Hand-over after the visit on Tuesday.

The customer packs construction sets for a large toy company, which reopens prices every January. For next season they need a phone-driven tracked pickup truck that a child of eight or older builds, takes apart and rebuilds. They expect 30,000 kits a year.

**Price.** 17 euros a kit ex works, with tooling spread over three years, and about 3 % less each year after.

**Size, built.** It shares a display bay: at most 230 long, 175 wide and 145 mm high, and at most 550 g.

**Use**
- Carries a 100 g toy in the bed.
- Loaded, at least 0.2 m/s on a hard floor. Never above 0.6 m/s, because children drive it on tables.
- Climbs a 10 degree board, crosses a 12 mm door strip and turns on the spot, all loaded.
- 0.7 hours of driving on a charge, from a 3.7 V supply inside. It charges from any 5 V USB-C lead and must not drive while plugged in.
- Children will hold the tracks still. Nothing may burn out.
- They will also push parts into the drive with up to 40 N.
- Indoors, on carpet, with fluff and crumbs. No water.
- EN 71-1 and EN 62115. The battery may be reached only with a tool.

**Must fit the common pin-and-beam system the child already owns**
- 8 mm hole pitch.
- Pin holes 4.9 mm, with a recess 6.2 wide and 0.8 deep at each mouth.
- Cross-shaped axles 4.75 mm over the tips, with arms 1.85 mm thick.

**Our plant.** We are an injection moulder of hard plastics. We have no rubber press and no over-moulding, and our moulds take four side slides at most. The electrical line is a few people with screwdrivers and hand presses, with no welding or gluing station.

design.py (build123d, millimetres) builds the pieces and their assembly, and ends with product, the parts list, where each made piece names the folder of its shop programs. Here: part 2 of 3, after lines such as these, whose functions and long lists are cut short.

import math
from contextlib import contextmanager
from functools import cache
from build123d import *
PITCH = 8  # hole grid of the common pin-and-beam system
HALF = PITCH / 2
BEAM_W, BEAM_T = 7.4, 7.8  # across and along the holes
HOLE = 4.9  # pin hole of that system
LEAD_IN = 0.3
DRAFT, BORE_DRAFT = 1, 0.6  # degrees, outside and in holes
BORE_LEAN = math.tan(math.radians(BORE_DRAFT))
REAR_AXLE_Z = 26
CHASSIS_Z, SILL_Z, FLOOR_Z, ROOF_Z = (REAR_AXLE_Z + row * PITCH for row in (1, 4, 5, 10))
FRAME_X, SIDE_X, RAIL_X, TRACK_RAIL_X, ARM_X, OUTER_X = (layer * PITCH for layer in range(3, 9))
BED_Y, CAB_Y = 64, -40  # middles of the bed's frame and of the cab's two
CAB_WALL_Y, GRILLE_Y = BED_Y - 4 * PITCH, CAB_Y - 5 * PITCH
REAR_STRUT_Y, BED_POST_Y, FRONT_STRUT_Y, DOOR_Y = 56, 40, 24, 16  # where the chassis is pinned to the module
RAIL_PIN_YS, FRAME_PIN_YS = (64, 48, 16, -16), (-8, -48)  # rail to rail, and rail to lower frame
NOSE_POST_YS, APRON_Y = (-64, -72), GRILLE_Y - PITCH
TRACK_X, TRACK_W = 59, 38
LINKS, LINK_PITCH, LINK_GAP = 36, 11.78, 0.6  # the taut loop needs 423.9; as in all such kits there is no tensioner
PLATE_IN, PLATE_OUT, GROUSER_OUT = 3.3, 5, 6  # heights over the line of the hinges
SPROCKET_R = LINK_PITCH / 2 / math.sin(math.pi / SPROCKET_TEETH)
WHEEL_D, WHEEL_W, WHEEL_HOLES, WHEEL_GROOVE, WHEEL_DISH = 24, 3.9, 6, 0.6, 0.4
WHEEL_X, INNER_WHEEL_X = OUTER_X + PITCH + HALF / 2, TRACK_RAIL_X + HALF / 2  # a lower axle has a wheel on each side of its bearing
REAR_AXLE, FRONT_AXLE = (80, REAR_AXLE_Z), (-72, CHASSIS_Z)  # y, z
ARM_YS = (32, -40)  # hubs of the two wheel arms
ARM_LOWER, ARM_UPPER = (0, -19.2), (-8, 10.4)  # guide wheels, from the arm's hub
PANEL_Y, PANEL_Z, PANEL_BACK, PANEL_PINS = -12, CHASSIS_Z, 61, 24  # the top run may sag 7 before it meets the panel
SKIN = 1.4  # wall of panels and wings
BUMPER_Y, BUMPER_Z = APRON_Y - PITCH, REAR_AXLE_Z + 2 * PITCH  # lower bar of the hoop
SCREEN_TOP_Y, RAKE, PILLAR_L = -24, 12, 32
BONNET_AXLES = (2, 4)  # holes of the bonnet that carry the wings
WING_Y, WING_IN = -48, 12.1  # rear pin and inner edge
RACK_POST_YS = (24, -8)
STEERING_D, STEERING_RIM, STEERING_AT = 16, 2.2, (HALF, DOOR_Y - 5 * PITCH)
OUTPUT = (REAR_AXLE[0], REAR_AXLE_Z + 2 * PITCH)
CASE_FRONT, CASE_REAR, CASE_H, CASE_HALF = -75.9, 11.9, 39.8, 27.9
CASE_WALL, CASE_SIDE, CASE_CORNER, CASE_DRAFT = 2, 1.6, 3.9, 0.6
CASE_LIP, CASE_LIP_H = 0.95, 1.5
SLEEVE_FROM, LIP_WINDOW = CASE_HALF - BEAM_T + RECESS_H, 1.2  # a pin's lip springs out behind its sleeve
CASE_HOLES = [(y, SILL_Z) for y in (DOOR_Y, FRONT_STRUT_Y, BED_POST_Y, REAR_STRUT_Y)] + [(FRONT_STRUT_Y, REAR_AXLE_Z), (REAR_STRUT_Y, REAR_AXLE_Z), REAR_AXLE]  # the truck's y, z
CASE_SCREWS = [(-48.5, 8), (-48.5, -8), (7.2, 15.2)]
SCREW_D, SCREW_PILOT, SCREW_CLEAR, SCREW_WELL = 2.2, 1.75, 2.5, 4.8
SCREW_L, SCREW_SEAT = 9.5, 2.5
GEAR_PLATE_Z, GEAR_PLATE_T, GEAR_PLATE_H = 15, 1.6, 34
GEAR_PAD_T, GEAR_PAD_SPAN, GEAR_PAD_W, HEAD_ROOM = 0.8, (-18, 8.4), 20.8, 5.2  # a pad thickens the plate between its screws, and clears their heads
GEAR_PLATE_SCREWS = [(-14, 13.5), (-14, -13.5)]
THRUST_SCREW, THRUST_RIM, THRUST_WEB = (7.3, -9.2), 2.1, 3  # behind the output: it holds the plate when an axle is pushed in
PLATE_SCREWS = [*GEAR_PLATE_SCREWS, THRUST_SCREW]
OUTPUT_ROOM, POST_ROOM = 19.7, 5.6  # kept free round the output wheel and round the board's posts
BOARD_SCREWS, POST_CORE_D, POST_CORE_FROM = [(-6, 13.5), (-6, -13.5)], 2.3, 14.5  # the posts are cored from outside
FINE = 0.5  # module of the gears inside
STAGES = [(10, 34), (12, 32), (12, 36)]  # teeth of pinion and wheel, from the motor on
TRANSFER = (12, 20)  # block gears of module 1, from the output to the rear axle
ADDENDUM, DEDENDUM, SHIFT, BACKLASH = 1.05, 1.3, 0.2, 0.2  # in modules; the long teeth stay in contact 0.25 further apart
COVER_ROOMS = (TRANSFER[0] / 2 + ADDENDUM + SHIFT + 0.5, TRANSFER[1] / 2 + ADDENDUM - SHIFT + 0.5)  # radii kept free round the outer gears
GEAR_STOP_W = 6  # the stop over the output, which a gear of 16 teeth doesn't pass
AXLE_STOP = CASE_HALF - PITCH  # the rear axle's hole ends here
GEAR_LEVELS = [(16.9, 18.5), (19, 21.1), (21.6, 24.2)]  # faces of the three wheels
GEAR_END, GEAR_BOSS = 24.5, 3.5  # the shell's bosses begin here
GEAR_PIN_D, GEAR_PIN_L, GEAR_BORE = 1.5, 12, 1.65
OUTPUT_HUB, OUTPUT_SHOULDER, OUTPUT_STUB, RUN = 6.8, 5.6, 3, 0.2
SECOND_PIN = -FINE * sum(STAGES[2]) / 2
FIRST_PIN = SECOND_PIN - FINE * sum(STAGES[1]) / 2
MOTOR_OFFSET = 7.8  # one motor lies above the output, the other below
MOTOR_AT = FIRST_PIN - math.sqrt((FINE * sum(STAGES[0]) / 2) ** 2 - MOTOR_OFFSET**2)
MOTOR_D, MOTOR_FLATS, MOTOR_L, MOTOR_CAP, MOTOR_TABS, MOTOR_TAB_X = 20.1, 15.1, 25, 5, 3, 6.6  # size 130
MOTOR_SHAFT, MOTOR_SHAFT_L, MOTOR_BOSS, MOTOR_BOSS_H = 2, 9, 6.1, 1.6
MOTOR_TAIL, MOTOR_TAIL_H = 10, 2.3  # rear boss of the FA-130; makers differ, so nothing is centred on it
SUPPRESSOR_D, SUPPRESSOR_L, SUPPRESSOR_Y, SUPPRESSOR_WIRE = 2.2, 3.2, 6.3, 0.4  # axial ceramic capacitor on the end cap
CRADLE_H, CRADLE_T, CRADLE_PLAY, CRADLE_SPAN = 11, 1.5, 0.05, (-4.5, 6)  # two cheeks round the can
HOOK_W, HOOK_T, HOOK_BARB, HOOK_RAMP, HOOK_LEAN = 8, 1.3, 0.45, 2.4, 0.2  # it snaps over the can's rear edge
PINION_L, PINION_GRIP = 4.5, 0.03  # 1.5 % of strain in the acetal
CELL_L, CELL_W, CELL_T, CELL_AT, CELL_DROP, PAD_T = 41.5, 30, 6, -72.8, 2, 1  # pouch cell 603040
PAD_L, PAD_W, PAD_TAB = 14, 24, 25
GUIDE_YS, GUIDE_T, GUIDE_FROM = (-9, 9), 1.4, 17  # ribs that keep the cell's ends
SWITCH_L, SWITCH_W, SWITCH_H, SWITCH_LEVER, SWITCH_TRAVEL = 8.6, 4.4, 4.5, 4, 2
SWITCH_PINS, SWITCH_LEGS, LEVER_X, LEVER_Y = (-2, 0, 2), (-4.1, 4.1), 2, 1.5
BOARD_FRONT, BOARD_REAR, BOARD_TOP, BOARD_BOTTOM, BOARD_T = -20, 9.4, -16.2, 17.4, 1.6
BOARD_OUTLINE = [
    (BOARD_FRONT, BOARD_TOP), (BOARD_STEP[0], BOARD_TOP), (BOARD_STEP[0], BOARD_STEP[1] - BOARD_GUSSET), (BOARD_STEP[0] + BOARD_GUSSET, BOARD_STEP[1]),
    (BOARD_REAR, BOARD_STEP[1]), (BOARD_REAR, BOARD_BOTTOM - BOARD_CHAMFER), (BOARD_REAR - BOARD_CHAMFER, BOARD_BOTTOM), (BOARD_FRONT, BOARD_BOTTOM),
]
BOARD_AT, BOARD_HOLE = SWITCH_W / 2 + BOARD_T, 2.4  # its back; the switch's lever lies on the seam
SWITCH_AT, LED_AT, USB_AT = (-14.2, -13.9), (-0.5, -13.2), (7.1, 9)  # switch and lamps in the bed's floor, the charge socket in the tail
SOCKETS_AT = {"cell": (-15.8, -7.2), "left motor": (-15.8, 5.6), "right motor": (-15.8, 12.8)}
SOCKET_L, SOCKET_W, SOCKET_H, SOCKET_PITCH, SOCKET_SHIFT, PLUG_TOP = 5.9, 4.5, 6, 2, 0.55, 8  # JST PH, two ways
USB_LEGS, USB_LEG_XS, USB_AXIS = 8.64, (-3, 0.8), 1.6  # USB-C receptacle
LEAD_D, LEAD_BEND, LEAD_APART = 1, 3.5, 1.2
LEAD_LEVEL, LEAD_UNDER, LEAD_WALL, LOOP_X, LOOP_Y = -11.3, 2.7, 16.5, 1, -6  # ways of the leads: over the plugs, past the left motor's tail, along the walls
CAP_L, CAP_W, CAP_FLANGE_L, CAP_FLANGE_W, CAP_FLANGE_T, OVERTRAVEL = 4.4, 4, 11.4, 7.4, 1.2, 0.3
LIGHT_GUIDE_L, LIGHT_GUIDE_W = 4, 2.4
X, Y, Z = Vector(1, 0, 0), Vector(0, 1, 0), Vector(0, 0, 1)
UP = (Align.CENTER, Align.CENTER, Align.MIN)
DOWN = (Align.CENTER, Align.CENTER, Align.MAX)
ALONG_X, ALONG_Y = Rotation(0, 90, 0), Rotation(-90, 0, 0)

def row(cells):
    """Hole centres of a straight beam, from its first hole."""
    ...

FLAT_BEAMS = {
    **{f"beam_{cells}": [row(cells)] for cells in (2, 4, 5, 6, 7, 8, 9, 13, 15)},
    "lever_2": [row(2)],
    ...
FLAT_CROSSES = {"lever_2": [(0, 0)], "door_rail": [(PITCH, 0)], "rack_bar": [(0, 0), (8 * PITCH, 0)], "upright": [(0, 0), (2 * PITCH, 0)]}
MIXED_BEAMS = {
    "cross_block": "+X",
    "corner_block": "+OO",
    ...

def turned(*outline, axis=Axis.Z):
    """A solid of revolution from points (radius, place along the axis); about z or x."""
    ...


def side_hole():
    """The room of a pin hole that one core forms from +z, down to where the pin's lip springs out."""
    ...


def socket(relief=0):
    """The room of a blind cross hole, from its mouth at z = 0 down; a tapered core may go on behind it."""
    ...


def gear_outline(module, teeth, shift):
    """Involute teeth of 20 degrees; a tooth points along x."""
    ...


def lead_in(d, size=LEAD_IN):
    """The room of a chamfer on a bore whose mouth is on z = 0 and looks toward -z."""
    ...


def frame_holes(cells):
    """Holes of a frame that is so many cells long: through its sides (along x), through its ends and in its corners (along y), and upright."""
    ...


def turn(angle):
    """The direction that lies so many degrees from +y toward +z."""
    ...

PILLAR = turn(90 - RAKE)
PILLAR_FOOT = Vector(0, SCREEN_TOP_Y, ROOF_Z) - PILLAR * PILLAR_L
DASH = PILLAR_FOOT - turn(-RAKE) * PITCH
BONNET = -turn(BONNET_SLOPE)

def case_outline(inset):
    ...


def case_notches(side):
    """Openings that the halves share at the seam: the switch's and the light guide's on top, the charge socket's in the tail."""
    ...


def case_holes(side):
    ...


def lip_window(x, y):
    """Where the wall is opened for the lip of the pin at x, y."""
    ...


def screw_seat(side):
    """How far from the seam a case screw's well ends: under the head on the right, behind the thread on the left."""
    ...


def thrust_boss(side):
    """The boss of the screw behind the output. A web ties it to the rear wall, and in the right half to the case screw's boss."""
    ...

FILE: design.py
def shell(side):
    """Half of the module's case, from the seam at z = 0 outward. The right half lies upside down, so side turns its y round."""
    floor, lean = CASE_HALF - CASE_SIDE, math.tan(math.radians(CASE_DRAFT))
    holes = case_holes(side)
    screws = [(x, side * y) for x, y in CASE_SCREWS]
    seat = screw_seat(side)
    plate_top = GEAR_PLATE_Z + GEAR_PLATE_T
    posts = BOARD_SCREWS if side > 0 else []  # the left half carries the board
    pilot = SCREW_L - GEAR_PLATE_T + 0.8
    with BuildPart() as half:
        extrude(case_outline(0), amount=CASE_HALF, taper=CASE_DRAFT)
        extrude(case_outline(CASE_WALL), amount=floor, taper=CASE_DRAFT, mode=Mode.SUBTRACT)
        with BuildSketch(Plane.XY.offset(SLEEVE_FROM)):  # sleeves of the pin holes
            with Locations(*holes):
                Circle(BEAM_W / 2 - 0.3)
            with Locations((Vector(holes[0]) + Vector(holes[1])) / 2):
                Rectangle(PITCH, HOLE)
        extrude(amount=floor + 0.1 - SLEEVE_FROM, taper=-CASE_DRAFT)
        for spots, d, z in (
            (screws, 7, 0),
            (GEAR_PLATE_SCREWS, 2 * SCREW_D, plate_top),
            (posts, 2 * SCREW_D, BOARD_AT),
            ([(MOTOR_AT - 9, 0)], 3, plate_top),
            ([(FIRST_PIN, 0), (SECOND_PIN, 0)], GEAR_BOSS, GEAR_END),
            ([(0, 0)], OUTPUT_HUB + 3, GEAR_END),
            ([holes[-1]], BEAM_W - 0.6, AXLE_STOP - CASE_SIDE),  # shuts the rear axle's hole
        ):
            for x, y in spots:
                with Locations((x, y, z)):
                    Cone(d / 2, d / 2 + (floor + 0.1 - z) * lean, floor + 0.1 - z, align=UP)
        add(thrust_boss(side))
        with Locations((*holes[-1], floor + 0.1)):  # a guard behind the rear axle's gear, which hangs below the case
            Cylinder(COVER_ROOMS[1] + 0.15, CASE_SIDE - 0.2, align=UP)
        with BuildSketch(Plane.XY.offset(floor + 0.1)):  # the gear stop
            with Locations((0, side * (COVER_ROOMS[0] + SKIN / 2))):
                Rectangle(GEAR_STOP_W, SKIN)
        extrude(amount=PITCH, taper=CASE_DRAFT)
        for x, y in posts:  # a rib ties each post to the wall
            with BuildSketch(Plane.XY.offset(BOARD_AT)):
                with Locations((x, math.copysign(CASE_H / 2 - CASE_WALL - 1, y))):
                    Rectangle(1, 4)
            extrude(amount=floor + 0.1 - BOARD_AT, taper=-CASE_DRAFT)
        front, rear = CASE_FRONT + CASE_WALL / 2, CELL_AT + CELL_T + 3
        with BuildSketch(Plane.XY.offset(GUIDE_FROM)):  # ribs, slotted for the cell
            with Locations(*[((front + rear) / 2, y) for y in GUIDE_YS]):
                Rectangle(rear - front, GUIDE_T)
        ribs = extrude(amount=floor + 0.1 - GUIDE_FROM, taper=-CASE_DRAFT, mode=Mode.PRIVATE)
        with BuildSketch(Plane.XZ):
            Polygon((CASE_FRONT, 0), (CELL_AT + CELL_T + 1, 0), (CELL_AT + CELL_T + 0.6, CELL_L / 2 + 0.5), (CASE_FRONT, CELL_L / 2 + 0.5), align=None)
        add(ribs - extrude(amount=CASE_H, both=True, mode=Mode.PRIVATE))
        if side > 0:  # rebate
            extrude(case_outline(CASE_WALL - CASE_LIP - 0.1) - case_outline(CASE_WALL + 0.1), amount=CASE_LIP_H + 0.1, mode=Mode.SUBTRACT)
        else:  # tongue, with a lead-in
            extrude(case_outline(CASE_WALL - CASE_LIP), amount=LEAD_IN - CASE_LIP_H)
            extrude(Pos(0, 0, LEAD_IN - CASE_LIP_H) * case_outline(CASE_WALL - CASE_LIP), amount=LEAD_IN, dir=-Z, taper=45)
            extrude(case_outline(CASE_WALL), amount=-CASE_LIP_H, mode=Mode.SUBTRACT)
        add(case_notches(side), mode=Mode.SUBTRACT)
        with Locations(*[(x, y, CASE_HALF - BEAM_T / 2) for x, y in holes]):
            add(side_hole(), mode=Mode.SUBTRACT)
        add([lip_window(*at) for at in holes[:-1]], mode=Mode.SUBTRACT)
        with Locations((*holes[-1], AXLE_STOP)):  # the rear axle's end
            Cylinder(HOLE / 2 - 0.02, 1, align=UP, mode=Mode.SUBTRACT)
        with Locations(*[(x, y, seat) for x, y in screws]):
            Cylinder((SCREW_CLEAR if side < 0 else SCREW_PILOT) / 2, seat, align=DOWN, mode=Mode.SUBTRACT)
            Cone(SCREW_WELL / 2, SCREW_WELL / 2 + (CASE_HALF - seat) * lean, CASE_HALF - seat, align=UP, mode=Mode.SUBTRACT)
        with Locations(*[(x, y, plate_top) for x, y in PLATE_SCREWS], *[(x, y, BOARD_AT) for x, y in posts]):
            Cone((SCREW_PILOT + pilot * lean) / 2, (SCREW_PILOT - pilot * lean) / 2, pilot, align=UP, mode=Mode.SUBTRACT)
        for x, y in posts:
            with Locations((x, y, POST_CORE_FROM)):
                Cone(POST_CORE_D / 2, POST_CORE_D / 2 + (CASE_HALF - POST_CORE_FROM) * lean, CASE_HALF - POST_CORE_FROM, align=UP, mode=Mode.SUBTRACT)
        with Locations((FIRST_PIN, 0, GEAR_PLATE_Z), (SECOND_PIN, 0, GEAR_PLATE_Z)):
            Cylinder(GEAR_PIN_D / 2 - 0.01, GEAR_PIN_L, align=UP, mode=Mode.SUBTRACT)
        Cylinder((OUTPUT_HUB + RUN) / 2, CASE_HALF, align=UP, mode=Mode.SUBTRACT)
        for spots, d in (
            ([(FIRST_PIN, 0, GEAR_END), (SECOND_PIN, 0, GEAR_END)], GEAR_PIN_D),
            ([(0, 0, GEAR_END)], OUTPUT_HUB + RUN),
            ([(x, y, plate_top) for x, y in PLATE_SCREWS] + [(x, y, BOARD_AT) for x, y in posts], SCREW_PILOT),
            ([(x, y, 0) for x, y in screws], SCREW_PILOT if side > 0 else SCREW_CLEAR),
        ):
            with Locations(*spots):
                add(lead_in(d), mode=Mode.SUBTRACT)
    return half.part


def make_left_shell():
    return shell(1)


def make_right_shell():
    return shell(-1)


HOOK_FOOT = MOTOR_OFFSET + MOTOR_FLATS / 2 + CRADLE_PLAY + HOOK_LEAN  # the hook's inner face, on the gear plate
HOOK_CATCH = GEAR_PLATE_Z - (MOTOR_L - MOTOR_CAP) - 0.1


def hook_window():
    """The room under the motor's hook, which is open through the plate."""
    top = GEAR_PLATE_Z + GEAR_PLATE_T
    with BuildPart() as room:
        with BuildSketch(Plane.YZ.offset(MOTOR_AT)):
            Polygon((HOOK_FOOT - 2.6, HOOK_CATCH), (HOOK_FOOT - HOOK_LEAN, HOOK_CATCH), (HOOK_FOOT, GEAR_PLATE_Z), (HOOK_FOOT, top), (HOOK_FOOT - 3, top), align=None)
        extrude(amount=HOOK_W / 2 + 0.5, both=True)
    return room.part


def make_gear_plate():
    """It shuts one gear train in and carries that side's motor, between two cheeks and under a hook. A ring backs the other motor's tail.
    Its tongue is the output's thrust bearing, and is screwed down at its far end."""
    front, rear, top = MOTOR_AT - 13, GEAR_PLATE_SCREWS[0][0] + 4, GEAR_PLATE_Z + GEAR_PLATE_T
    backstop = MOTOR_L + MOTOR_TAIL_H - GEAR_PLATE_Z + 2 * RUN
    seat, flare, (low, high) = MOTOR_D / 2 + CRADLE_PLAY, CRADLE_H * BORE_LEAN, CRADLE_SPAN
    inner, tip = HOOK_FOOT - HOOK_LEAN, HOOK_CATCH - HOOK_RAMP
    barb = inner - CRADLE_PLAY - HOOK_BARB
    corner = (THRUST_SCREW[0] + THRUST_RIM, THRUST_SCREW[1] - THRUST_RIM)
    with BuildPart() as cheeks:
        add(turned((seat, 0), (seat + CRADLE_T, 0), (seat + CRADLE_T - flare, -CRADLE_H), (seat + flare + 0.6, -CRADLE_H), (seat + flare, 1 - CRADLE_H)))
        with BuildSketch():
            with Locations((0, (low + high) / 2)):
                Rectangle(2 * MOTOR_D, high - low)
        extrude(amount=CRADLE_H, dir=-Z, taper=DRAFT, mode=Mode.INTERSECT)
    with BuildPart() as hook:
        with BuildSketch(Plane.YZ):
            Polygon(
                (HOOK_FOOT, GEAR_PLATE_Z), (inner, HOOK_CATCH), (barb, HOOK_CATCH), (barb, HOOK_CATCH - 0.6), (inner + 0.4, tip),
                (inner + HOOK_T - 0.05, tip), (HOOK_FOOT + HOOK_T, GEAR_PLATE_Z), align=None,
            )
        extrude(amount=HOOK_W, both=True)
        with BuildSketch(Plane.XY.offset(GEAR_PLATE_Z)):
            Rectangle(HOOK_W, 2 * GEAR_PLATE_H)
        extrude(amount=MOTOR_L, dir=-Z, taper=DRAFT, mode=Mode.INTERSECT)
    with BuildPart() as plate:
        with BuildSketch(Plane.XY.offset(GEAR_PLATE_Z)):
            with Locations(((front + rear) / 2, 0)):
                RectangleRounded(rear - front, GEAR_PLATE_H, 2)
            with Locations(corner):
                RectangleRounded(corner[0] - rear + PITCH, -2 * corner[1], THRUST_RIM, align=(Align.MAX, Align.MIN))
            with Locations(*BOARD_SCREWS):
                Circle(POST_ROOM / 2, mode=Mode.SUBTRACT)
        extrude(amount=GEAR_PLATE_T)
        add(hook_window(), mode=Mode.SUBTRACT)
        with Locations((MOTOR_AT, MOTOR_OFFSET, GEAR_PLATE_Z)):
            add(cheeks.part)
        with Locations((MOTOR_AT, 0, 0)):
            add(hook.part)
        with Locations((MOTOR_AT, -MOTOR_OFFSET, backstop)):
            Cone(MOTOR_BOSS / 2 + 1.2, MOTOR_BOSS / 2 + 1.3, GEAR_PLATE_Z - backstop, align=UP)
        for spots, d, mouth in (
            ([(MOTOR_AT, s * MOTOR_OFFSET) for s in (-1, 1)], MOTOR_BOSS + 0.1, None),
            ([(FIRST_PIN, 0), (SECOND_PIN, 0)], GEAR_PIN_D + 0.1, 0.5),
            ([(0, 0)], OUTPUT_STUB + RUN, LEAD_IN),
            (PLATE_SCREWS, SCREW_CLEAR, None),
        ):
            with Locations(*spots):
                Cylinder(d / 2, CASE_HALF, align=UP, mode=Mode.SUBTRACT)
            if mouth:
                with Locations(*[Location((x, y, top), (180, 0, 0)) for x, y in spots]):
                    add(lead_in(d, mouth), mode=Mode.SUBTRACT)
        with Locations((MOTOR_AT, MOTOR_OFFSET, GEAR_PLATE_Z)):
            add(lead_in(MOTOR_BOSS + 0.1), mode=Mode.SUBTRACT)
        with BuildSketch(Plane.XY.offset(GEAR_PLATE_Z)):  # the pad that stiffens it against a push on the output
            with Locations((sum(GEAR_PAD_SPAN) / 2, 0)):
                Rectangle(GEAR_PAD_SPAN[1] - GEAR_PAD_SPAN[0], GEAR_PAD_W)
            with Locations(THRUST_SCREW):
                Circle(HEAD_ROOM / 2, mode=Mode.SUBTRACT)
            Circle((OUTPUT_STUB + RUN) / 2, mode=Mode.SUBTRACT)
        extrude(amount=GEAR_PAD_T, dir=-Z)
        with Locations(((FIRST_PIN + SECOND_PIN) / 2, 0, GEAR_PLATE_Z)):  # a rib behind the gear pins keeps them in
            Box(SECOND_PIN - FIRST_PIN + 2 * GEAR_PIN_D, GEAR_PIN_D, 1, align=(Align.CENTER, Align.MAX, Align.MAX))
    return plate.part


def make_pinion():
    bore = MOTOR_SHAFT - PINION_GRIP
    with BuildPart() as pinion:
        extrude(gear_outline(FINE, STAGES[0][0], SHIFT), amount=PINION_L)
        Cylinder(bore / 2, PINION_L, align=UP, mode=Mode.SUBTRACT)
        add(lead_in(bore), mode=Mode.SUBTRACT)
    return pinion.part


def compound_gear(stage):
    """The wheel of one stage with the pinion of the next; it is gated on the pinion's end, round the shell's boss."""
    low, high = GEAR_LEVELS[stage]
    start, end = GEAR_PLATE_Z + GEAR_PLATE_T + RUN / 2, GEAR_END - RUN
    with BuildPart() as gear:
        extrude(Plane.XY.offset(low) * gear_outline(FINE, STAGES[stage][1], -SHIFT), amount=high - low)
        extrude(Plane.XY.offset(high) * gear_outline(FINE, STAGES[stage + 1][0], SHIFT), amount=end - high)
        with Locations((0, 0, start)):  # the hub runs between the gear plate and the shell's boss
            Cylinder(GEAR_BORE / 2 + 0.95, low - start, align=UP)
        Cylinder(GEAR_BORE / 2, CASE_HALF, align=UP, mode=Mode.SUBTRACT)
        with Locations((0, 0, start), Location((0, 0, end), (180, 0, 0))):
            add(lead_in(GEAR_BORE), mode=Mode.SUBTRACT)
    return gear.part


def make_first_gear():
    return compound_gear(0)


def make_second_gear():
    return compound_gear(1)


def make_output_gear():
    low, high = GEAR_LEVELS[2]
    shoulder, hub = GEAR_PLATE_Z + GEAR_PLATE_T + RUN, CASE_HALF - PITCH - 1
    with BuildPart() as gear:
        add(turned((0, GEAR_PLATE_Z), (OUTPUT_STUB / 2 - LEAD_IN, GEAR_PLATE_Z), (OUTPUT_STUB / 2, GEAR_PLATE_Z + LEAD_IN), (OUTPUT_STUB / 2, shoulder), (OUTPUT_SHOULDER / 2, shoulder), (OUTPUT_SHOULDER / 2, hub), (OUTPUT_HUB / 2, hub), (OUTPUT_HUB / 2, CASE_HALF - LEAD_IN), (OUTPUT_HUB / 2 - LEAD_IN, CASE_HALF), (0, CASE_HALF)))
        extrude(Plane.XY.offset(low) * gear_outline(FINE, STAGES[2][1], -SHIFT), amount=high - low)
        with Locations((0, 0, CASE_HALF)):
            add(socket(), mode=Mode.SUBTRACT)
    return gear.part


def make_switch_cap():
    """Its flange lies inside the case, on z = 0, and laps the slot by 1.2 or more all round; the knob points to +z."""
    with BuildPart() as cap:
        Box(CAP_FLANGE_L, CAP_FLANGE_W, CAP_FLANGE_T, align=DOWN)
        with BuildSketch():
            Rectangle(CAP_L, CAP_W)
        extrude(amount=CASE_WALL + 2, taper=DRAFT)
        with Locations((0, 0, CASE_WALL + 0.7)):
            Box(LEVER_X - 0.04, LEVER_Y - 0.04, CASE_WALL + 2, align=DOWN, mode=Mode.SUBTRACT)
        with BuildSketch(Plane.XY.offset(-CAP_FLANGE_T)):  # lead-in
            Rectangle(LEVER_X + 2 * LEAD_IN, LEVER_Y + 2 * LEAD_IN)
        extrude(amount=2 * LEAD_IN, taper=45, mode=Mode.SUBTRACT)
    return cap.part


def make_light_guide():
    """Two flanges straddle the top wall; the slanted foot turns the light of both lamps upward."""
    r, top, lamps = LIGHT_GUIDE_W / 2, CASE_H / 2 + 0.1, -LED_AT[1]
    under = top - CASE_WALL - RUN
    flanges = [(r, under - 1), (r + 1, under - 1), (r + 1, under), (r, under), (r, top), (r + 1, top), (r + 1, top + 1)]
    with BuildPart() as guide:
        with BuildSketch():
            Polygon((0.5 - r, lamps - r), (r, lamps + r - 0.5), *flanges, *[(-x, y) for x, y in reversed(flanges)], (-r, lamps - r), align=None)
        extrude(amount=LIGHT_GUIDE_L / 2, both=True)
    return guide.part


def make_board():
    with BuildPart() as board:
        with BuildSketch():
            Polygon(*BOARD_OUTLINE, align=None)
        extrude(amount=BOARD_T)
        for spots, d in (
            (BOARD_SCREWS, BOARD_HOLE),
            ([(SWITCH_AT[0] + x, SWITCH_AT[1]) for x in SWITCH_PINS], 0.9),
            ([(SWITCH_AT[0] + x, SWITCH_AT[1]) for x in SWITCH_LEGS], 1.5),
            ([(x, y + s * SOCKET_PITCH / 2) for x, y in SOCKETS_AT.values() for s in (-1, 1)], 0.75),
        ):
            with Locations(*spots):
                Cylinder(d / 2, BOARD_T, align=UP, mode=Mode.SUBTRACT)
        with BuildSketch():
            with Locations(*[(USB_AT[0] + x, USB_AT[1] + s * USB_LEGS / 2) for s in (-1, 1) for x in USB_LEG_XS]):
                SlotOverall(1.2, 0.6)
        extrude(amount=BOARD_T, mode=Mode.SUBTRACT)
    return board.part


# ---------------------------------------------------------------- bought parts
def suppressor():
    """The capacitor that comes soldered across a motor's terminals; its wires pass round the rear bearing."""
    level = -MOTOR_L - SUPPRESSOR_D / 2 - 0.1
    half = [(MOTOR_TAB_X, 0, -MOTOR_L - SUPPRESSOR_WIRE), (SUPPRESSOR_L, SUPPRESSOR_Y, level)]
    with BuildPart() as capacitor:
        with BuildLine() as wire:
            FilletPolyline(*half, *[(-x, y, z) for x, y, z in reversed(half)], radius=1)
        with BuildSketch(Plane(wire.line @ 0, z_dir=wire.line % 0)):
            Circle(SUPPRESSOR_WIRE / 2)
        sweep(path=wire.line)
        with Locations(Location((0, SUPPRESSOR_Y, level)) * ALONG_X):
            Cylinder(SUPPRESSOR_D / 2, SUPPRESSOR_L)
    return capacitor.part


def make_motor():
    with BuildPart() as motor:
        for shrink, top, length in ((0, 0, MOTOR_L - MOTOR_CAP), (1, MOTOR_CAP - MOTOR_L, MOTOR_CAP)):  # can and end cap
            with BuildSketch(Plane.XY.offset(top)):
                Circle((MOTOR_D - shrink) / 2)
                Rectangle(MOTOR_D + 1, MOTOR_FLATS - shrink, mode=Mode.INTERSECT)
            extrude(amount=-length)
        fillet(motor.faces().sort_by(Axis.Z)[-1].edges(), 0.9)
        Cylinder(MOTOR_BOSS / 2, MOTOR_BOSS_H, align=UP)
        Cylinder(MOTOR_SHAFT / 2 + 0.02, 2 * MOTOR_BOSS_H + 2, mode=Mode.SUBTRACT)
        with Locations((0, 0, -MOTOR_L)):
            Cylinder(MOTOR_TAIL / 2, MOTOR_TAIL_H, align=DOWN)  # rear bearing
            with GridLocations(2 * MOTOR_TAB_X, 0, 2, 1):
                Box(0.4, 2, MOTOR_TABS, align=DOWN)  # terminals
        add(suppressor())
    return motor.part


def make_motor_shaft():
    with BuildPart() as shaft:
        with Locations((0, 0, MOTOR_SHAFT_L)):
            Cylinder(MOTOR_SHAFT / 2, MOTOR_SHAFT_L + MOTOR_BOSS_H + 0.9, align=DOWN)
        chamfer(shaft.edges().group_by(Axis.Z)[-1], 0.2)
        with Locations((0, 0, MOTOR_BOSS_H + 1)):  # straight knurl under the pinion
            with PolarLocations(MOTOR_SHAFT / 2, 12):
                Box(0.14, 0.14, MOTOR_SHAFT_L, rotation=(0, 0, 45), align=UP, mode=Mode.SUBTRACT)
    return shaft.part


def make_gear_pin():
    with BuildPart() as pin:
        Cylinder(GEAR_PIN_D / 2, GEAR_PIN_L, align=UP)
        chamfer(pin.edges().filter_by(GeomType.CIRCLE), 0.15)
    return pin.part


def make_case_screw():
    r = SCREW_D / 2
    with BuildPart() as screw:
        add(turned((0, -SCREW_L), (0.2, -SCREW_L), (r, 1.76 - SCREW_L), (r, 0), (2.1, 0), (2.1, 1.06), (1.4, 1.83), (0, 1.83)))
        with Locations(Location((0, 0, 1.83)), Location((0, 0, 1.83), 90)):
            Box(2, 0.5, 2, mode=Mode.SUBTRACT)
    return screw.part


def make_cell():
    """Its protection board and leads are at +x."""
    with BuildPart() as cell:
        with Locations((-2.25, 0)):
            Box(CELL_L - 4.5, CELL_W, CELL_T, align=UP)
        fillet(cell.edges().filter_by(Axis.X), 0.3 * CELL_T)
        with Locations((CELL_L / 2 - 2.25, 0, CELL_T / 2)):
            Box(4.5, CELL_W - 1.5, 3.6)
    return cell.part


def make_cell_pad():
    """Its pull tab reaches past the cell's end, toward -x."""
    with BuildPart() as pad:
        Box(PAD_L, PAD_W, PAD_T, align=DOWN)
        with Locations((-(PAD_L + PAD_TAB) / 2, 0)):
            Box(PAD_TAB, PAD_W / 2, 0.2, align=DOWN)
    return pad.part


def make_switch():
    """Its lever points to -y."""
    with BuildPart() as switch:
        Box(SWITCH_L, SWITCH_H, SWITCH_W, align=UP)
        with Locations((0, -SWITCH_H / 2, SWITCH_W / 2)):
            Box(LEVER_X + SWITCH_TRAVEL + 0.2, 2, LEVER_Y + 0.2, mode=Mode.SUBTRACT)
        with Locations(*[(x, 0) for x in SWITCH_PINS]):
            Box(0.6, 0.4, 3, align=DOWN)
        with Locations(*[(x, 0) for x in SWITCH_LEGS]):
            Box(0.3, 1.1, 3, align=DOWN)
    return switch.part


def make_switch_lever():
    with BuildPart() as lever:
        with Locations((-SWITCH_TRAVEL / 2, 0.95 - SWITCH_H / 2, SWITCH_W / 2)):
            Box(LEVER_X, SWITCH_LEVER + 0.95, LEVER_Y, align=(Align.CENTER, Align.MAX, Align.CENTER))
    return lever.part


def make_socket():
    with BuildPart() as part:
        with Locations((0, -SOCKET_SHIFT)):
            Box(SOCKET_L, SOCKET_W, SOCKET_H, align=UP)
        with Locations((0, -SOCKET_SHIFT, 1.5)):
            Box(SOCKET_L - 1, SOCKET_W - 1, SOCKET_H, align=UP, mode=Mode.SUBTRACT)
            with Locations((0, -SOCKET_W / 2)):  # key slot
                Box(1.2, 2, SOCKET_H, align=UP, mode=Mode.SUBTRACT)
        with GridLocations(SOCKET_PITCH, 0, 2, 1):
            Box(0.5, 0.5, 3, align=DOWN)
    return part.part


def make_plug():
    with BuildPart() as plug:
        with Locations((0, -SOCKET_SHIFT, 1.5)):
            Box(SOCKET_L - 0.98, SOCKET_W - 0.98, SOCKET_H - 1.5, align=UP)
            with Locations((0, 0.5 - SOCKET_W / 2)):  # key
                Box(1, 0.8, SOCKET_H - 1.5, align=UP)
        with Locations((0, -SOCKET_SHIFT, SOCKET_H)):
            Box(SOCKET_L - 0.1, SOCKET_W, PLUG_TOP - SOCKET_H, align=UP)
    return plug.part


# ---------------------------------------------------------------- the path of a track
def track_hinges(sag):
    """The hinges of a track in the truck's y and z, link by link from the corner under the front guide wheel, rearward along the floor."""
    ride = WHEEL_D / 2 - PLATE_IN + 0.1
    lower = [complex(y + ARM_LOWER[0], CHASSIS_Z + ARM_LOWER[1] - ride) for y in ARM_YS]
    upper = [complex(y + ARM_UPPER[0], CHASSIS_Z + ARM_UPPER[1] + ride + 1.2) for y in ARM_YS]
    start, heel = lower[1] - 1.3, lower[0] + 1.5

    def wrap(before, axle, after):
        centre = complex(*axle)
        touch = lambda point, hand: math.atan2((point - centre).imag, (point - centre).real) + hand * math.acos(SPROCKET_R / abs(point - centre))
        on = touch(before, 1)
        span = (touch(after, -1) - on) % (2 * math.pi)
        return [centre + SPROCKET_R * complex(math.cos(on + span * k / 180), math.sin(on + span * k / 180)) for k in range(181)]

    top = [upper[0] + (upper[1] - upper[0]) * k / 20 - 1j * sag * math.sin(math.pi * k / 20) for k in range(21)]
    path = [start, heel, *wrap(heel, REAR_AXLE, upper[0]), *top, *wrap(upper[1], FRONT_AXLE, start), start, heel]
    hinges, k = [start], 0
    while len(hinges) <= LINKS:
        while abs(path[k + 1] - hinges[-1]) < LINK_PITCH:
            k += 1
        way = (path[k + 1] - path[k]) / abs(path[k + 1] - path[k])
        off = (hinges[-1] - path[k]) / way
        hinges.append(path[k] + way * (off.real + math.sqrt(LINK_PITCH**2 - off.imag**2)))
    return hinges


def closed_track():
    """The top run sags until the last link meets the first."""
    taut, slack = 0, PITCH
    for _ in range(30):
        hinges = track_hinges((taut + slack) / 2)
        taut, slack = ((taut + slack) / 2, slack) if hinges[-1].real > hinges[0].real else (taut, (taut + slack) / 2)
    return [Vector(0, hinge.real, hinge.imag) for hinge in hinges]


HINGES = closed_track()


def seat_angle(axle):
    """Where a seat of the sprocket on that axle stands."""
    out = max(HINGES, key=lambda hinge: hinge.Y * axle[0]) - Vector(0, *axle)
    return math.degrees(math.atan2(out.Z, out.Y))


def meshed(angle, teeth, mate_teeth, toward):
    """Where a tooth of the mate stands, which lies toward that angle from a gear that has a tooth at the first."""
    return toward + 180 + 180 / mate_teeth - (angle - toward) * teeth / mate_teeth


# ---------------------------------------------------------------- building the truck
COLOURS = {"Black": "#1d1e24", "Blue": "#1553a8", "Red": "#c81e14", "White": "#eef0f4", "Grey": "#a6abb3", "Slate": "#4c5058"}
COPIES = {}  # name: (piece, place, body)
JOINS, JOINTS, COUPLES, DRIVES, CABLES = [], [], [], [], []
STEPS = [[]]  # the order of assembly; the last list is the group that is being built
TRAVEL, PULL_OFF = 120, 10


def step(way):
    return {"path": [list(move) for move in way]} if isinstance(way, list) else {"from": list(way), "travel": TRAVEL}


def put(piece, at, axis, along, way=None, body="chassis"):
    """One copy: its z is axis, its x is along, and it comes from way."""
    name = f"{piece}-{1 + sum(other == piece for other, _, _ in COPIES.values())}"
    COPIES[name] = piece, Location(Plane(origin=at, x_dir=along, z_dir=axis)), body
    STEPS[-1].append({"put": [name], **(step(way) if way is not None else {})})
    return name


def together():
    """The last copy goes in with the one before it."""
    last = STEPS[-1].pop()
    STEPS[-1][-1]["put"] += last["put"]


@contextmanager
def aside(name, way):
    """What is put within is built as a group, which then comes from way."""
    STEPS.append([])
    yield
    steps = STEPS.pop()
    STEPS[-1] += [{"group": name, "steps": steps}, {"put": ["@" + name], **(step(way) if way is not None else {})}]


def hinge(name, at, axis=X):
    JOINTS.append({"name": name, "type": "hinge", "on": "chassis", "moves": name, "at": list(at), "axis": list(axis)})
    return name


def word(s):
    return "left" if s > 0 else "right"


def side_pins(s, x, spots, piece="Black pin"):
    for y, z in spots:
        put(piece, (s * x, y, z), Z, s * X, s * X)


def upright_pins(spots, piece="Black pin", along=Z):
    for at in spots:
        put(piece, at, Y, along, Z)


def elbow(at, leg, other_leg, hidden, way=None):
    put("Black elbow", at, -hidden, leg if leg.cross(other_leg).dot(hidden) < 0 else other_leg, way)


def in_module(x, y, z=0):
    """A point of the module, z across the truck."""
    return Vector(z, OUTPUT[0] + x, OUTPUT[1] + y)


def on_board(x, y, z=BOARD_T):
    return in_module(x, -y, BOARD_AT - z)


REAR_ANGLE, FRONT_ANGLE = seat_angle(REAR_AXLE), seat_angle(FRONT_AXLE)
OUTPUT_ANGLE = meshed(REAR_ANGLE, TRANSFER[1], TRANSFER[0], 90)
MESHES = {}  # of each side: the copies of its gears
ROAD_WHEELS = []  # joint and copy of each side's rear guide wheel, which rolls on the track where that lies on the floor


def module_half(s):
    """One shell with its gear train and motor, complete in itself; all go in from the seam."""
    side, inside = word(s), -s * X
    second = meshed(OUTPUT_ANGLE, STAGES[2][1], STAGES[2][0], 180)
    first = meshed(second, STAGES[1][1], STAGES[1][0], 180)
    pinion = meshed(first, STAGES[0][1], STAGES[0][0], math.degrees(math.atan2(s * MOTOR_OFFSET, MOTOR_AT - FIRST_PIN)))
    case = put(f"{side.title()} shell", in_module(0, 0), s * X, Y)
    for x in (FIRST_PIN, SECOND_PIN):
        JOINS.append([put("Gear pin", in_module(x, 0, s * GEAR_PLATE_Z), s * X, Y, inside), case, "press"])
    gears = MESHES[s] = {}
    for piece, name, x, angle in (("Output gear", "output", 0, OUTPUT_ANGLE), ("Second gear", "second gear", SECOND_PIN, second), ("First gear", "first gear", FIRST_PIN, first)):
        gears[name] = put(piece, in_module(x, 0), s * X, turn(angle), inside, hinge(f"{side} {name}", in_module(x, 0, s * GEAR_LEVELS[1][0])))
    front = in_module(MOTOR_AT, s * MOTOR_OFFSET, s * GEAR_PLATE_Z)
    with aside(f"{side} motor", inside):
        plate = put("Gear plate", in_module(0, 0), s * X, Y)
        gears["can"] = put("Motor", front, s * X, Y, inside)
        gears["shaft"] = put("Motor shaft", front, s * X, Y, inside, hinge(f"{side} rotor", front))
        together()
        gears["rotor"] = put("Pinion", front + s * X * (GEAR_LEVELS[0][0] - GEAR_PLATE_Z), s * X, turn(pinion), s * X, f"{side} rotor")
        JOINS.extend([[gears["can"], plate, "snap"], [gears["rotor"], gears["shaft"], "press"]])
    for x, y in PLATE_SCREWS:
        put("Case screw", in_module(x, s * y, s * GEAR_PLATE_Z), inside, Y, inside)
    return case


def module():
    left = module_half(1)
    with aside("cell", [Y * 0.3, -X * TRAVEL]):
        cell = put("Cell", in_module(CELL_AT, -CELL_DROP), Y, X)
        pad = put("Cell pad", in_module(CELL_AT, -CELL_DROP, PITCH), Y, X, -Y)
    JOINS.extend([[pad, cell, "glue"], [pad, left, "glue"]])
    with aside("board", -X):
        board = put("Board", on_board(0, 0, 0), -X, Y)
        switch = put("Switch", on_board(*SWITCH_AT), -X, Y, -X)
        lever = put("Switch lever", on_board(*SWITCH_AT), -X, Y, -X, "switch")
        together()
        cap = put("Switch cap", in_module(SWITCH_AT[0] - SWITCH_TRAVEL / 2, CASE_H / 2 - CASE_WALL - RUN), Z, Y, Z, "switch")
        JOINS.extend([[switch, board, "solder"], [cap, lever, "press"]])
        JOINTS.append({"name": "switch", "type": "slide", "on": "chassis", "moves": "switch", "at": list(on_board(*SWITCH_AT, BOARD_T + SWITCH_W / 2)), "axis": list(Y), "range": [0, SWITCH_TRAVEL], "holds_by": [switch, lever]})
        sockets = [put("Socket", on_board(*at), -X, Z, -X) for at in SOCKETS_AT.values()]
    for spot in BOARD_SCREWS:
        put("Case screw", on_board(*spot), -X, Y, -X)
    put("Light guide", in_module(LED_AT[0], 0), Y, -X, -X)
    # The plugs go straight down into the open left half. The right half lies beside it meanwhile, on the length of its motor's leads.
    for at, part in zip(SOCKETS_AT.values(), sockets):
        JOINS.extend([[part, board, "solder"], [put("Plug", on_board(*at), -X, Z, -X), part, "press"]])
    with aside("right half", -X):
        module_half(-1)
    for x, y in CASE_SCREWS:
        put("Case screw", in_module(x, y, -SCREW_SEAT), -X, Y, -X)
    for s in (-1, 1):
        side_pins(s, FRAME_X + HALF, [spot for spot in CASE_HOLES if spot not in (REAR_AXLE, (REAR_STRUT_Y, SILL_Z))])
        side_pins(s, FRAME_X + HALF, [(REAR_STRUT_Y, SILL_Z)], "Red pin")


def lead(colour, *corners):
    """A lead along corners of the module, rounded at each."""
    way = [in_module(*corner) for corner in corners]
    runs = [(b - a).normalized() for a, b in zip(way, way[1:])]
    through = [(way[0], runs[0])]
    for corner, before, after in zip(way[1:], runs, runs[1:]):
        cut = LEAD_BEND * math.tan(math.radians(before.get_angle(after)) / 2)
        through += [(corner - before * cut, before), (corner + after * cut, after)]
    through.append((way[-1], runs[-1]))
    CABLES.append({"d": LEAD_D, "finish": f"{colour} plastic", "through": [["chassis", list(at), list(heading)] for at, heading in through]})


def wiring():
    """Each pair leaves its plug in two layers. A motor's leads have a service loop behind the plugs; the cell's run along the top wall."""
    top = BOARD_AT - BOARD_T - PLUG_TOP
    plug = lambda socket, hand, z: [(SOCKETS_AT[socket][0], hand * SOCKET_PITCH / 2 - SOCKETS_AT[socket][1], level) for level in (top, z)]
    for layer, hand, colour in ((0, 1, "black"), (1, -1, "red")):
        tab, shift = MOTOR_AT + hand * MOTOR_TAB_X, layer * LEAD_APART
        # Left motor: between its own tail and the other motor.
        z, under = LEAD_LEVEL - shift, LEAD_UNDER - shift
        start = plug("left motor", hand, z)
        lead(colour, *start, (LOOP_X, start[0][1], z), (LOOP_X, under, z), (tab, under, z), (tab, MOTOR_OFFSET - 1, z))
        # Right motor: back along the bottom wall, down the can's side, and round its tail.
        z, tail, wall, down = LEAD_LEVEL + shift, shift - LEAD_LEVEL, shift - LEAD_WALL, MOTOR_AT + MOTOR_TAB_X + 2 * shift
        corners = [(LOOP_X, LOOP_Y, z), (LOOP_X, wall, z), (down, wall, z), (down, wall, tail)] + layer * [(tab, wall, tail)]
        lead(colour, *plug("right motor", hand, z), *corners, (tab, -MOTOR_OFFSET - 1, tail))
        # Cell: over the left motor's tail, through the free bay, and round to the cell's end.
        z = LEAD_LEVEL - shift
        start, (x, y), turn_z = plug("cell", hand, z), (CELL_AT + CELL_T / 2, 1.5 * hand - CELL_DROP), CELL_L / 2 + LEAD_BEND + 0.3
        bay = x + 3 * LEAD_BEND - shift
        lead(colour, *start, (start[0][0], LEAD_WALL - 0.5, z), (bay, LEAD_WALL - 0.5, z), (bay, y, turn_z), (x, y, turn_z), (x, y, CELL_L / 2))


def chassis_side(s):
    """Uprights, sill and inner rail, pushed on from outside."""
    out = s * X
    put("Black beam 5", (s * SIDE_X, FRONT_STRUT_Y, REAR_AXLE_Z), X, Z, out)
    put("Black beam 5", (s * SIDE_X, BED_POST_Y, SILL_Z), X, Z, out)
    put("Black beam 6", (s * SIDE_X, REAR_STRUT_Y, REAR_AXLE_Z), X, Z, out)
    put("Black beam 9", (s * SIDE_X, DOOR_Y, SILL_Z), X, -Y, out)
    side_pins(s, SIDE_X + HALF, [(FRONT_STRUT_Y, CHASSIS_Z), (REAR_STRUT_Y, CHASSIS_Z)])
    put("Black beam 15", (s * RAIL_X, RAIL_PIN_YS[0], CHASSIS_Z), X, -Y, out)


def bed_frame():
    put("Black frame 9", (0, BED_Y, FLOOR_Z), Z, X)
    for s in (-1, 1):
        side_pins(s, FRAME_X + HALF, [(y, FLOOR_Z) for y in (BED_POST_Y, BED_Y, BED_Y + 2 * PITCH)])
        side_pins(s, FRAME_X + HALF, [(REAR_STRUT_Y, FLOOR_Z)], "Grey pin")


def nose():
    """The bumper, between two rails that carry the cab's floor and the lower frame."""
    top, bottom = Vector(0, BUMPER_Y, SILL_Z), Vector(0, BUMPER_Y, BUMPER_Z)
    put("Red upright", bottom - X * PITCH, X, Z)
    for bar in (top, bottom):
        put("Black axle 7", bar, Z, X, X)
        put("Black bush", bar, X, Y, X)
    put("Red upright", bottom + X * PITCH, X, Z, X)
    for s in (-1, 1):
        for bar in (top, bottom):
            put("Black bush", bar + s * X * 2 * PITCH, X, Y, s * X)
        put("Black beam 13", top + s * X * FRAME_X, X, Y, s * X)
        side_pins(s, FRAME_X + HALF, [(CAB_Y + 5 * PITCH, SILL_Z), (APRON_Y, SILL_Z)])
        side_pins(s, FRAME_X + HALF, [(CAB_Y, SILL_Z)], "Grey pin")
        side_pins(s, FRAME_X + HALF, [(y, SILL_Z) for y in (*NOSE_POST_YS, GRILLE_Y)], "Blue pin")
        with aside(f"{word(s)} hoop", s * X):
            put("Black corner block", top + s * X * SIDE_X, Z, Y)
            put("Blue axle 2", top + s * X * SIDE_X - Z * HALF, Y, Z, -Z)
            elbow(bottom + s * X * SIDE_X, -s * X, Z, Y, -Z)
    nose_uprights(-1)
    with aside("lower frame", X):
        put("Black frame 11", (0, CAB_Y, CHASSIS_Z), Z, X)
        for s in (-1, 1):
            side_pins(s, FRAME_X + HALF, [(y, CHASSIS_Z) for y in FRAME_PIN_YS], "Blue long pin")
            side_pins(s, FRAME_X + HALF, [(NOSE_POST_YS[0], CHASSIS_Z)])
            put("Black long pin", (s * PITCH, APRON_Y + HALF, CHASSIS_Z), Z, Y, -Y)
        put("Slate tow eye", (0, GRILLE_Y + PITCH, CHASSIS_Z), -Y, X, [Y * PULL_OFF, -Z * TRAVEL])
        put("Black beam 9", (-SIDE_X, APRON_Y, CHASSIS_Z), Y, X, -Y)
    with aside("cab floor", X):
        foot = Vector(*STEERING_AT, FLOOR_Z)
        put("Black cross block", foot, X, Z)
        put("Blue axle 2", foot + Z * PITCH + Y * HALF, X, Y, Y)
        put("Black steering wheel", foot + (Y + Z) * PITCH, Y, -Z, Y)
        put("Black frame 11", (0, CAB_Y, FLOOR_Z), Z, X, -Z)
        put("Black axle 9", (0, foot.Y, FLOOR_Z), Z, X, X)
        for s in (-1, 1):
            side_pins(s, FRAME_X + HALF, [(DOOR_Y - k * PITCH, FLOOR_Z) for k, cell in enumerate(MIXED_BEAMS["door"]) if cell == "O"], "Grey pin")
            side_pins(s, FRAME_X + HALF, [(y, FLOOR_Z) for y in (WING_Y, WING_Y - PITCH, *NOSE_POST_YS)])
    nose_uprights(1)
    for s in (-1, 1):
        put("Black beam 7", (s * SIDE_X, FRAME_PIN_YS[0], CHASSIS_Z), X, -Y, s * X)
        put("Grey square cap", (s * FRAME_X, APRON_Y - BEAM_T / 2, CHASSIS_Z), -Y, X, -Y)
        put("Clear headlamp", (s * FRAME_X, GRILLE_Y - BEAM_T / 2, FLOOR_Z), -Y, X, -Y)


def nose_uprights(s):
    put("Black beam 5", (s * SIDE_X, NOSE_POST_YS[0], CHASSIS_Z), X, Z, s * X)
    put("Black beam 2", (s * SIDE_X, NOSE_POST_YS[1], SILL_Z), X, Z, s * X)

def running_gear(s):
    side, out = word(s), s * X
    at = lambda x, spot: Vector(s * x, *spot)
    drive, idler = hinge(f"{side} sprocket", at(TRACK_X, REAR_AXLE)), hinge(f"{side} idler", at(TRACK_X, FRONT_AXLE))
    gears = MESHES[s]
    for spot, angle, body, inner in ((REAR_AXLE, REAR_ANGLE, drive, "Black gear 20"), (FRONT_AXLE, FRONT_ANGLE, idler, "Black bush")):
        put("Black axle 6", at(RAIL_X + HALF, spot), turn(angle), X, out, body)
        gears[body] = put(inner, at(SIDE_X, spot), X, turn(angle), out, body)
        put("Black bush", at(RAIL_X, spot), X, turn(angle), out, body)
    put("Blue axle 2", at(FRAME_X + HALF, OUTPUT), turn(OUTPUT_ANGLE), X, out, f"{side} output")
    small = put("Black gear 12", at(SIDE_X, OUTPUT), X, turn(OUTPUT_ANGLE), out, f"{side} output")
    put("Black gear cover", at(RAIL_X, (REAR_AXLE[0], CHASSIS_Z)), out, s * Y, out)
    side_pins(s, RAIL_X + HALF, [(y, CHASSIS_Z) for y in (REAR_AXLE[0], *RAIL_PIN_YS)])
    put("Black beam 15", at(TRACK_RAIL_X, FRONT_AXLE), X, Y, out)
    put("Black angle beam", (s * TRACK_RAIL_X, REAR_AXLE[0], CHASSIS_Z), X, -Y, out)
    side_pins(s, TRACK_RAIL_X + HALF, [(y + k * PITCH, CHASSIS_Z) for y in ARM_YS for k in (0, 1)])
    side_pins(s, TRACK_RAIL_X + HALF, [(PANEL_Y + k * PANEL_PINS / 2, CHASSIS_Z) for k in (-1, 1)], "Blue axle pin")
    wheels = {}
    for end, y in zip(("rear", "front"), ARM_YS):
        with aside(f"{side} {end} arm", out):
            put("Black wheel arm", (s * ARM_X, y, CHASSIS_Z), X, Y)
            for level, (back, up) in (("lower", ARM_LOWER), ("upper", ARM_UPPER)):
                spot = (y + back, CHASSIS_Z + up)
                body = hinge(f"{side} {level} {end} wheel", at(ARM_X, spot))
                wheels[body] = spot
                put("Grey axle 4", at(ARM_X + HALF, spot), Z, X, out, body)
                if level == "lower":
                    put("White guide wheel", at(INNER_WHEEL_X, spot), X, Y, -out, body)
                    put("Slate bush", at(OUTER_X, spot), X, Y, out, body)
                    put("Grey half bush", at(WHEEL_X - HALF, spot), X, Y, out, body)
                else:
                    put("Slate bush", at(OUTER_X + HALF, spot), X, Y, out, body)
                put("Grey half bush", at(INNER_WHEEL_X - HALF, spot), X, Y, -out, body)
    put("Black side panel", (s * PANEL_BACK, PANEL_Y, PANEL_Z), out, s * Y, out)
    sprockets = [put("Black sprocket", at(TRACK_X, spot), X, turn(angle), out, body) for spot, angle, body in ((REAR_AXLE, REAR_ANGLE, drive), (FRONT_AXLE, FRONT_ANGLE, idler))]
    wheels = {body: put("White guide wheel", at(WHEEL_X, spot), X, Z if body == f"{side} lower front wheel" else Y, out, body) for body, spot in wheels.items()}
    links = []
    for a, b in zip(HINGES, HINGES[1:]):
        tread = (b - a).cross(X).normalized()
        links.append(put("Black track link", (a + b) / 2 + out * TRACK_X, tread, -X, tread))
    JOINS.extend([link, links[k - 1], "snap"] for k, link in enumerate(links))
    train = [(drive, gears[drive], None), (f"{side} output", gears["output"], small), (f"{side} second gear", gears["second gear"], None), (f"{side} first gear", gears["first gear"], None), (f"{side} rotor", gears["rotor"], None)]
    for (driver, wheel, _), (follower, gear, other), (few, many) in zip(train, train[1:], [TRANSFER, *reversed(STAGES)]):
        COUPLES.append({"follows": follower, "drive": driver, "ratio": -many / few, "between": [other or gear, wheel]})
    COUPLES.extend({"follows": idler, "drive": drive, "ratio": 1, "between": sprockets[::-1], "belt": link} for link in links)
    ROAD_WHEELS.append([f"{side} lower rear wheel", wheels[f"{side} lower rear wheel"]])
    # 10000 rpm through 45 : 1, or 0.43 m/s unloaded; a full cell drives 0.9 A through the stalled motor, its driver and shunt,
    # which gives 2.4 mN m, and each of the four stages passes 92 %
    DRIVES.append({"joint": drive, "by": [gears["can"], gears["shaft"]], "rated": 0.03, "peak": 0.08, "speed": 1320})


def bed():
    """Sills and sides, the tailboard with its lamps, and a round rail on top."""
    tail, (front_post, rear_post) = BED_Y + 4 * PITCH, (BED_Y - 2 * PITCH, BED_Y)
    for s in (-1, 1):
        put("Blue bed sill", (s * SIDE_X, BED_Y, FLOOR_Z), Z, Y, s * X)
        upright_pins([(s * SIDE_X, BED_Y + k * PITCH, FLOOR_Z + HALF) for k in (1, 3)])
        put("Blue bed side", (s * SIDE_X, front_post, FLOOR_Z + PITCH), Z, Y, Z)
        upright_pins([(s * SIDE_X, y, FLOOR_Z + 3 * HALF) for y in (front_post, rear_post)], "Black axle pin")
        upright_pins([(s * 2 * PITCH, tail, FLOOR_Z + HALF)], "Blue long pin", -Z)
        put("Clear lamp", (s * (SIDE_X + BEAM_T / 2), tail, FLOOR_Z + PITCH), s * X, Y, s * X)
        put("Clear tail lamp", (s * SIDE_X, tail + BEAM_T / 2, FLOOR_Z), Y, Z, Y)
    put("Black rear bumper", (-SIDE_X, tail, SILL_Z), Z, X, -Z)
    for s in (-1, 1):
        put("Red lamp", (s * SIDE_X, tail + BEAM_T / 2, SILL_Z), Y, X, Y)
    put("Blue beam 7", (-FRAME_X, tail, FLOOR_Z + PITCH), Z, X, Z)
    upright_pins([(s * FRAME_X, tail, FLOOR_Z + 3 * HALF) for s in (-1, 1)])
    put("Black beam 9", (-SIDE_X, tail, FLOOR_Z + 2 * PITCH), Z, X, Z)
    rail = FLOOR_Z + 3 * PITCH
    with aside("bed rail", Z):
        put("Black axle 7", (0, tail, rail), Z, X)
        put("Black bush", (0, tail, rail), X, Y, X)
        for s in (-1, 1):
            put("Black joiner", (s * 3 * HALF, tail, rail), X, Y, s * X)
            elbow((s * SIDE_X, tail, rail), -s * X, -Y, -Z, s * X)
            put("Black axle 6", (s * SIDE_X, rear_post + HALF, rail), Z, Y, -Y)
            put("Black joiner", (s * SIDE_X, rear_post + 3 * HALF, rail), Y, X, -Y)
            put("Black eye connector", (s * SIDE_X, rear_post, rail), Y, -Z, -Y)
            put("Black bush", (s * SIDE_X, front_post + PITCH, rail), Y, X, -Y)
            put("Black eye connector", (s * SIDE_X, front_post, rail), Y, -Z, -Y)


def cab():
    """The rear wall between two posts, the seats and the doors."""
    wall = CAB_WALL_Y
    for s in (-1, 1):
        upright_pins([(s * 2 * PITCH, wall, FLOOR_Z + HALF)], "Blue long pin")
        put("Blue lever 2", (s * FRAME_X, wall, FLOOR_Z + PITCH), Z, -s * X, Z)
        put("Grey axle 5", (s * FRAME_X, wall, FLOOR_Z + 3 * PITCH), Y, Z, Z)
    put("Black beam 5", (-2 * PITCH, wall, FLOOR_Z + 2 * PITCH), Z, X, Z)
    upright_pins([(s * PITCH, wall, FLOOR_Z + 5 * HALF) for s in (-1, 1)], "Blue long pin")
    put("Black beam 5", (-2 * PITCH, wall, FLOOR_Z + 3 * PITCH), Z, X, Z)
    put("Black beam 7", (-FRAME_X, wall, FLOOR_Z + 4 * PITCH), Z, X, Z)
    for s in (-1, 1):
        put("Black pin", (s * PITCH, wall - HALF, FLOOR_Z), Z, Y, [-Y * PULL_OFF, Z * TRAVEL])
        put("Black beam 4", (s * PITCH, wall - PITCH, FLOOR_Z), Y, Z, [-Y * PULL_OFF, Z * TRAVEL])  # seat back
        put("Blue door", (s * SIDE_X, DOOR_Y, FLOOR_Z), Z, -Y, s * X)


def bonnet():
    """Three beams on axles between the two wings, with the cowl behind and a round bar ahead."""
    front = DASH + BONNET * 6 * PITCH
    with aside("bonnet", -X):
        put("Blue right wing", (-WING_IN, WING_Y, FLOOR_Z), -X, -Y)
        for hole in BONNET_AXLES:
            put("Grey axle 5", DASH + BONNET * hole * PITCH, BONNET, X, X)
        for x, piece in ((-PITCH, "Blue beam 6"), (0, "Blue beam 7"), (PITCH, "Blue beam 6")):
            put(piece, DASH + X * x, X, BONNET, X)
        put("Black axle 9", DASH, PILLAR, X, X)
        put("Black axle 8", front, BONNET, X, X)
        for s in (-1, 1):
            put("Blue joiner", DASH + s * X * 5 * HALF, X, PILLAR, s * X)
            put("Black bush", front + s * X * PITCH, X, BONNET, s * X)
            put("Black joiner", front + s * X * 5 * HALF, X, BONNET, s * X)
    put("Blue left wing", (WING_IN, WING_Y, FLOOR_Z), X, Y, X)


def roof():
    """Seven beams on two axles, with the rack and its lamps above and a curved edge at each side."""
    rack, middle, front, rear = ROOF_Z + PITCH, sum(RACK_POST_YS) / 2, SCREEN_TOP_Y + PITCH, CAB_WALL_Y
    put("Blue beam 8", (0, SCREEN_TOP_Y, ROOF_Z), X, Y)
    for y in RACK_POST_YS:
        put("Black axle 9", (0, y, ROOF_Z), Z, X, X)
    put("Black axle 7", (0, SCREEN_TOP_Y, ROOF_Z), PILLAR, X, X)
    for s in (-1, 1):
        out = s * X
        for layer, piece in ((1, "Blue beam 7"), (2, "Black beam 7"), (3, "Black beam 5")):
            put(piece, (s * layer * PITCH, front, ROOF_Z), X, Y, out)
        put("Black cross block", (s * FRAME_X, rear, ROOF_Z), Z, -Y, out)  # for the cab's post
        put("Black joiner", (s * 3 * HALF, SCREEN_TOP_Y, ROOF_Z), X, PILLAR, out)
        side_pins(s, FRAME_X + HALF, [(middle, ROOF_Z)])
        put("Grey roof block", (s * SIDE_X, middle - PITCH, ROOF_Z), Z, Y, out)
        with aside(f"{word(s)} rack rail", out):
            put("Black axle 7", (s * SIDE_X, middle, rack), Z, Y)
            put("Black joiner", (s * SIDE_X, middle + HALF, rack), Y, X, Y)
            put("Black bush", (s * SIDE_X, middle - PITCH, rack), Y, X, -Y)
            for y, way in zip(RACK_POST_YS, (Y, -Y)):
                put("Black cross block", (s * SIDE_X, y, ROOF_Z), X, Z, way)
        for y in (middle - PITCH, middle + PITCH):
            put("Black pin", (s * SIDE_X, y, ROOF_Z - HALF), Y, Z, -Z)
        put("Blue roof edge", (s * SIDE_X, middle, ROOF_Z - PITCH), Z, -s * Y, -Z)
    put("Black rack bar", (-SIDE_X, rear, rack), Y, X, Y)
    with aside("lamp bar", -Y):
        put("Black rack bar", (-SIDE_X, front, rack), Y, X)
        for s in (-1, 1):
            put("Black pin", (s * 2 * PITCH, front + HALF, rack), Z, Y, Y)
            put("Blue beam 2", (s * 2 * PITCH, front + PITCH, rack), Y, Z, Y)
            put("Black pin", (s * 2 * PITCH, front + HALF, rack + PITCH), Z, Y, -Y)
        put("Black beam 7", (-FRAME_X, front, rack + PITCH), Y, X, -Y)
        for x in (-3, -1, 1, 3):
            put("Clear spot lamp", (x * PITCH, front - BEAM_T / 2, rack + PITCH), -Y, X, -Y)


def pillar(s):
    """A windscreen pillar with its foot, the door's top rail and the corner."""
    out, back = s * X * SIDE_X, turn(-RAKE)
    put("Black cross block", DASH + out, X, back)
    put("Black axle 4", PILLAR_FOOT + out + PILLAR * (PILLAR_L - 5 * HALF), X, PILLAR, PILLAR)
    put("Black door rail", DASH + out + PILLAR * PITCH, PILLAR, back, PILLAR)
    elbow(PILLAR_FOOT + out + PILLAR * PILLAR_L, -s * X, -PILLAR, back, PILLAR)


def build():
    module()
    wiring()
    chassis_side(-1)
    with aside("bed frame", [X * PULL_OFF, Z * TRAVEL]):  # down over the switch, then into the right uprights
        bed_frame()
    with aside("nose", X):
        nose()
    chassis_side(1)
    bed()
    cab()
    bonnet()
    with aside("roof", Z):
        roof()
    for s in (-1, 1):
        with aside(f"{word(s)} pillar", s * X):
            pillar(s)
    for s in (-1, 1):
        running_gear(s)


# ---------------------------------------------------------------- what grips what
def folder(piece):
    """One mould serves all colours."""
    colour, _, shape = piece.partition(" ")
    return (shape if colour in (*COLOURS, "Clear") else piece).lower().replace(" ", "_")


def holes(shape):
    """The middles of a piece's pin holes and of its cross holes."""
    if shape in FLAT_BEAMS:
        crosses = FLAT_CROSSES.get(shape, [])
        return {at for run in FLAT_BEAMS[shape] for at in run} - set(crosses), crosses
    if shape in MIXED_BEAMS:
        return [[at for at, cell in zip(row(9), MIXED_BEAMS[shape]) if cell in kinds] for kinds in ("oOE", "+X")]
    if shape.startswith("frame"):
        return sum(frame_holes(int(shape[6:])), []), []
    if shape.endswith("shell"):
        return [(x, y, FRAME_X) for x, y in case_holes(1 if shape == "left_shell" else -1)], []
    if shape.endswith("wing"):
        hand = 1 if shape == "left_wing" else -1
        sockets = [DASH + BONNET * hole * PITCH for hole in BONNET_AXLES]
        return [(-hand * x, 0, SIDE_X - WING_IN) for x in (0, PITCH)], [(hand * (at.Y - WING_Y), at.Z - FLOOR_Z, HALF) for at in sockets]
    if shape == "gear_cover":
        return [(0, 0)], []
    if shape == "roof_edge":
        return [(s * PITCH, 0) for s in (-1, 1)], []
    return [], {
        **dict.fromkeys(("bush", "half_bush", "joiner", "steering_wheel", "sprocket", "guide_wheel", "gear_12", "gear_20"), [(0, 0)]),
        "eye_connector": row(2),
        "elbow": [(PITCH, 0), (0, PITCH)],
        "side_panel": [(s * PANEL_PINS / 2, CHASSIS_Z - PANEL_Z, ARM_X - PANEL_BACK) for s in (-1, 1)],
        "output_gear": [(0, 0, FRAME_X)],
    }.get(shape, [])


def prongs(shape):
    """What a piece puts into holes: from, to, into a cross or not, and how it holds."""
    if shape == "pin":
        return [(-X * PITCH, X * PITCH, False, "snap")]
    if shape == "long_pin":  # the middle beam has no lip: it is gripped, and shut in by the third
        return [(X * k * PITCH, X * (k + 1) * PITCH, False, how) for k, how in ((-1, "snap"), (0, "press"), (1, "snap"))]
    if shape == "axle_pin":
        return [(-X * PITCH, X * 0, False, "snap"), (X * 0, X * PITCH, True, "press")]
    if shape.startswith("axle"):
        return [(-X * int(shape[5:]) * PITCH / 2, X * int(shape[5:]) * PITCH / 2, True, "press")]
    return [(Z * 0, -Z * PITCH, False, "press")] if shape.endswith("lamp") or shape == "square_cap" else []


def grips():
    """Each pin snaps into the holes that it lies in; each axle and stud is a press fit in its own."""
    spot = lambda place, at: tuple((place * Location(at)).position)
    mouths = [(name, spot(place, at), bool(crossed)) for name, (piece, place, _) in COPIES.items() for crossed, some in enumerate(holes(folder(piece))) for at in some]
    for name, (piece, place, _) in COPIES.items():
        for start, end, into_cross, how in prongs(folder(piece)):
            a, b = spot(place, start), spot(place, end)
            yield from ([name, other, how] for other, at, crossed in mouths if crossed == into_cross and math.dist(a, at) + math.dist(at, b) < math.dist(a, b) + 0.01)


MOTOR = "small brushed DC motor 130, 3.7 V, 10000 rpm, 1 A at stall, knurled shaft, 100 nF suppression capacitor across its terminals"
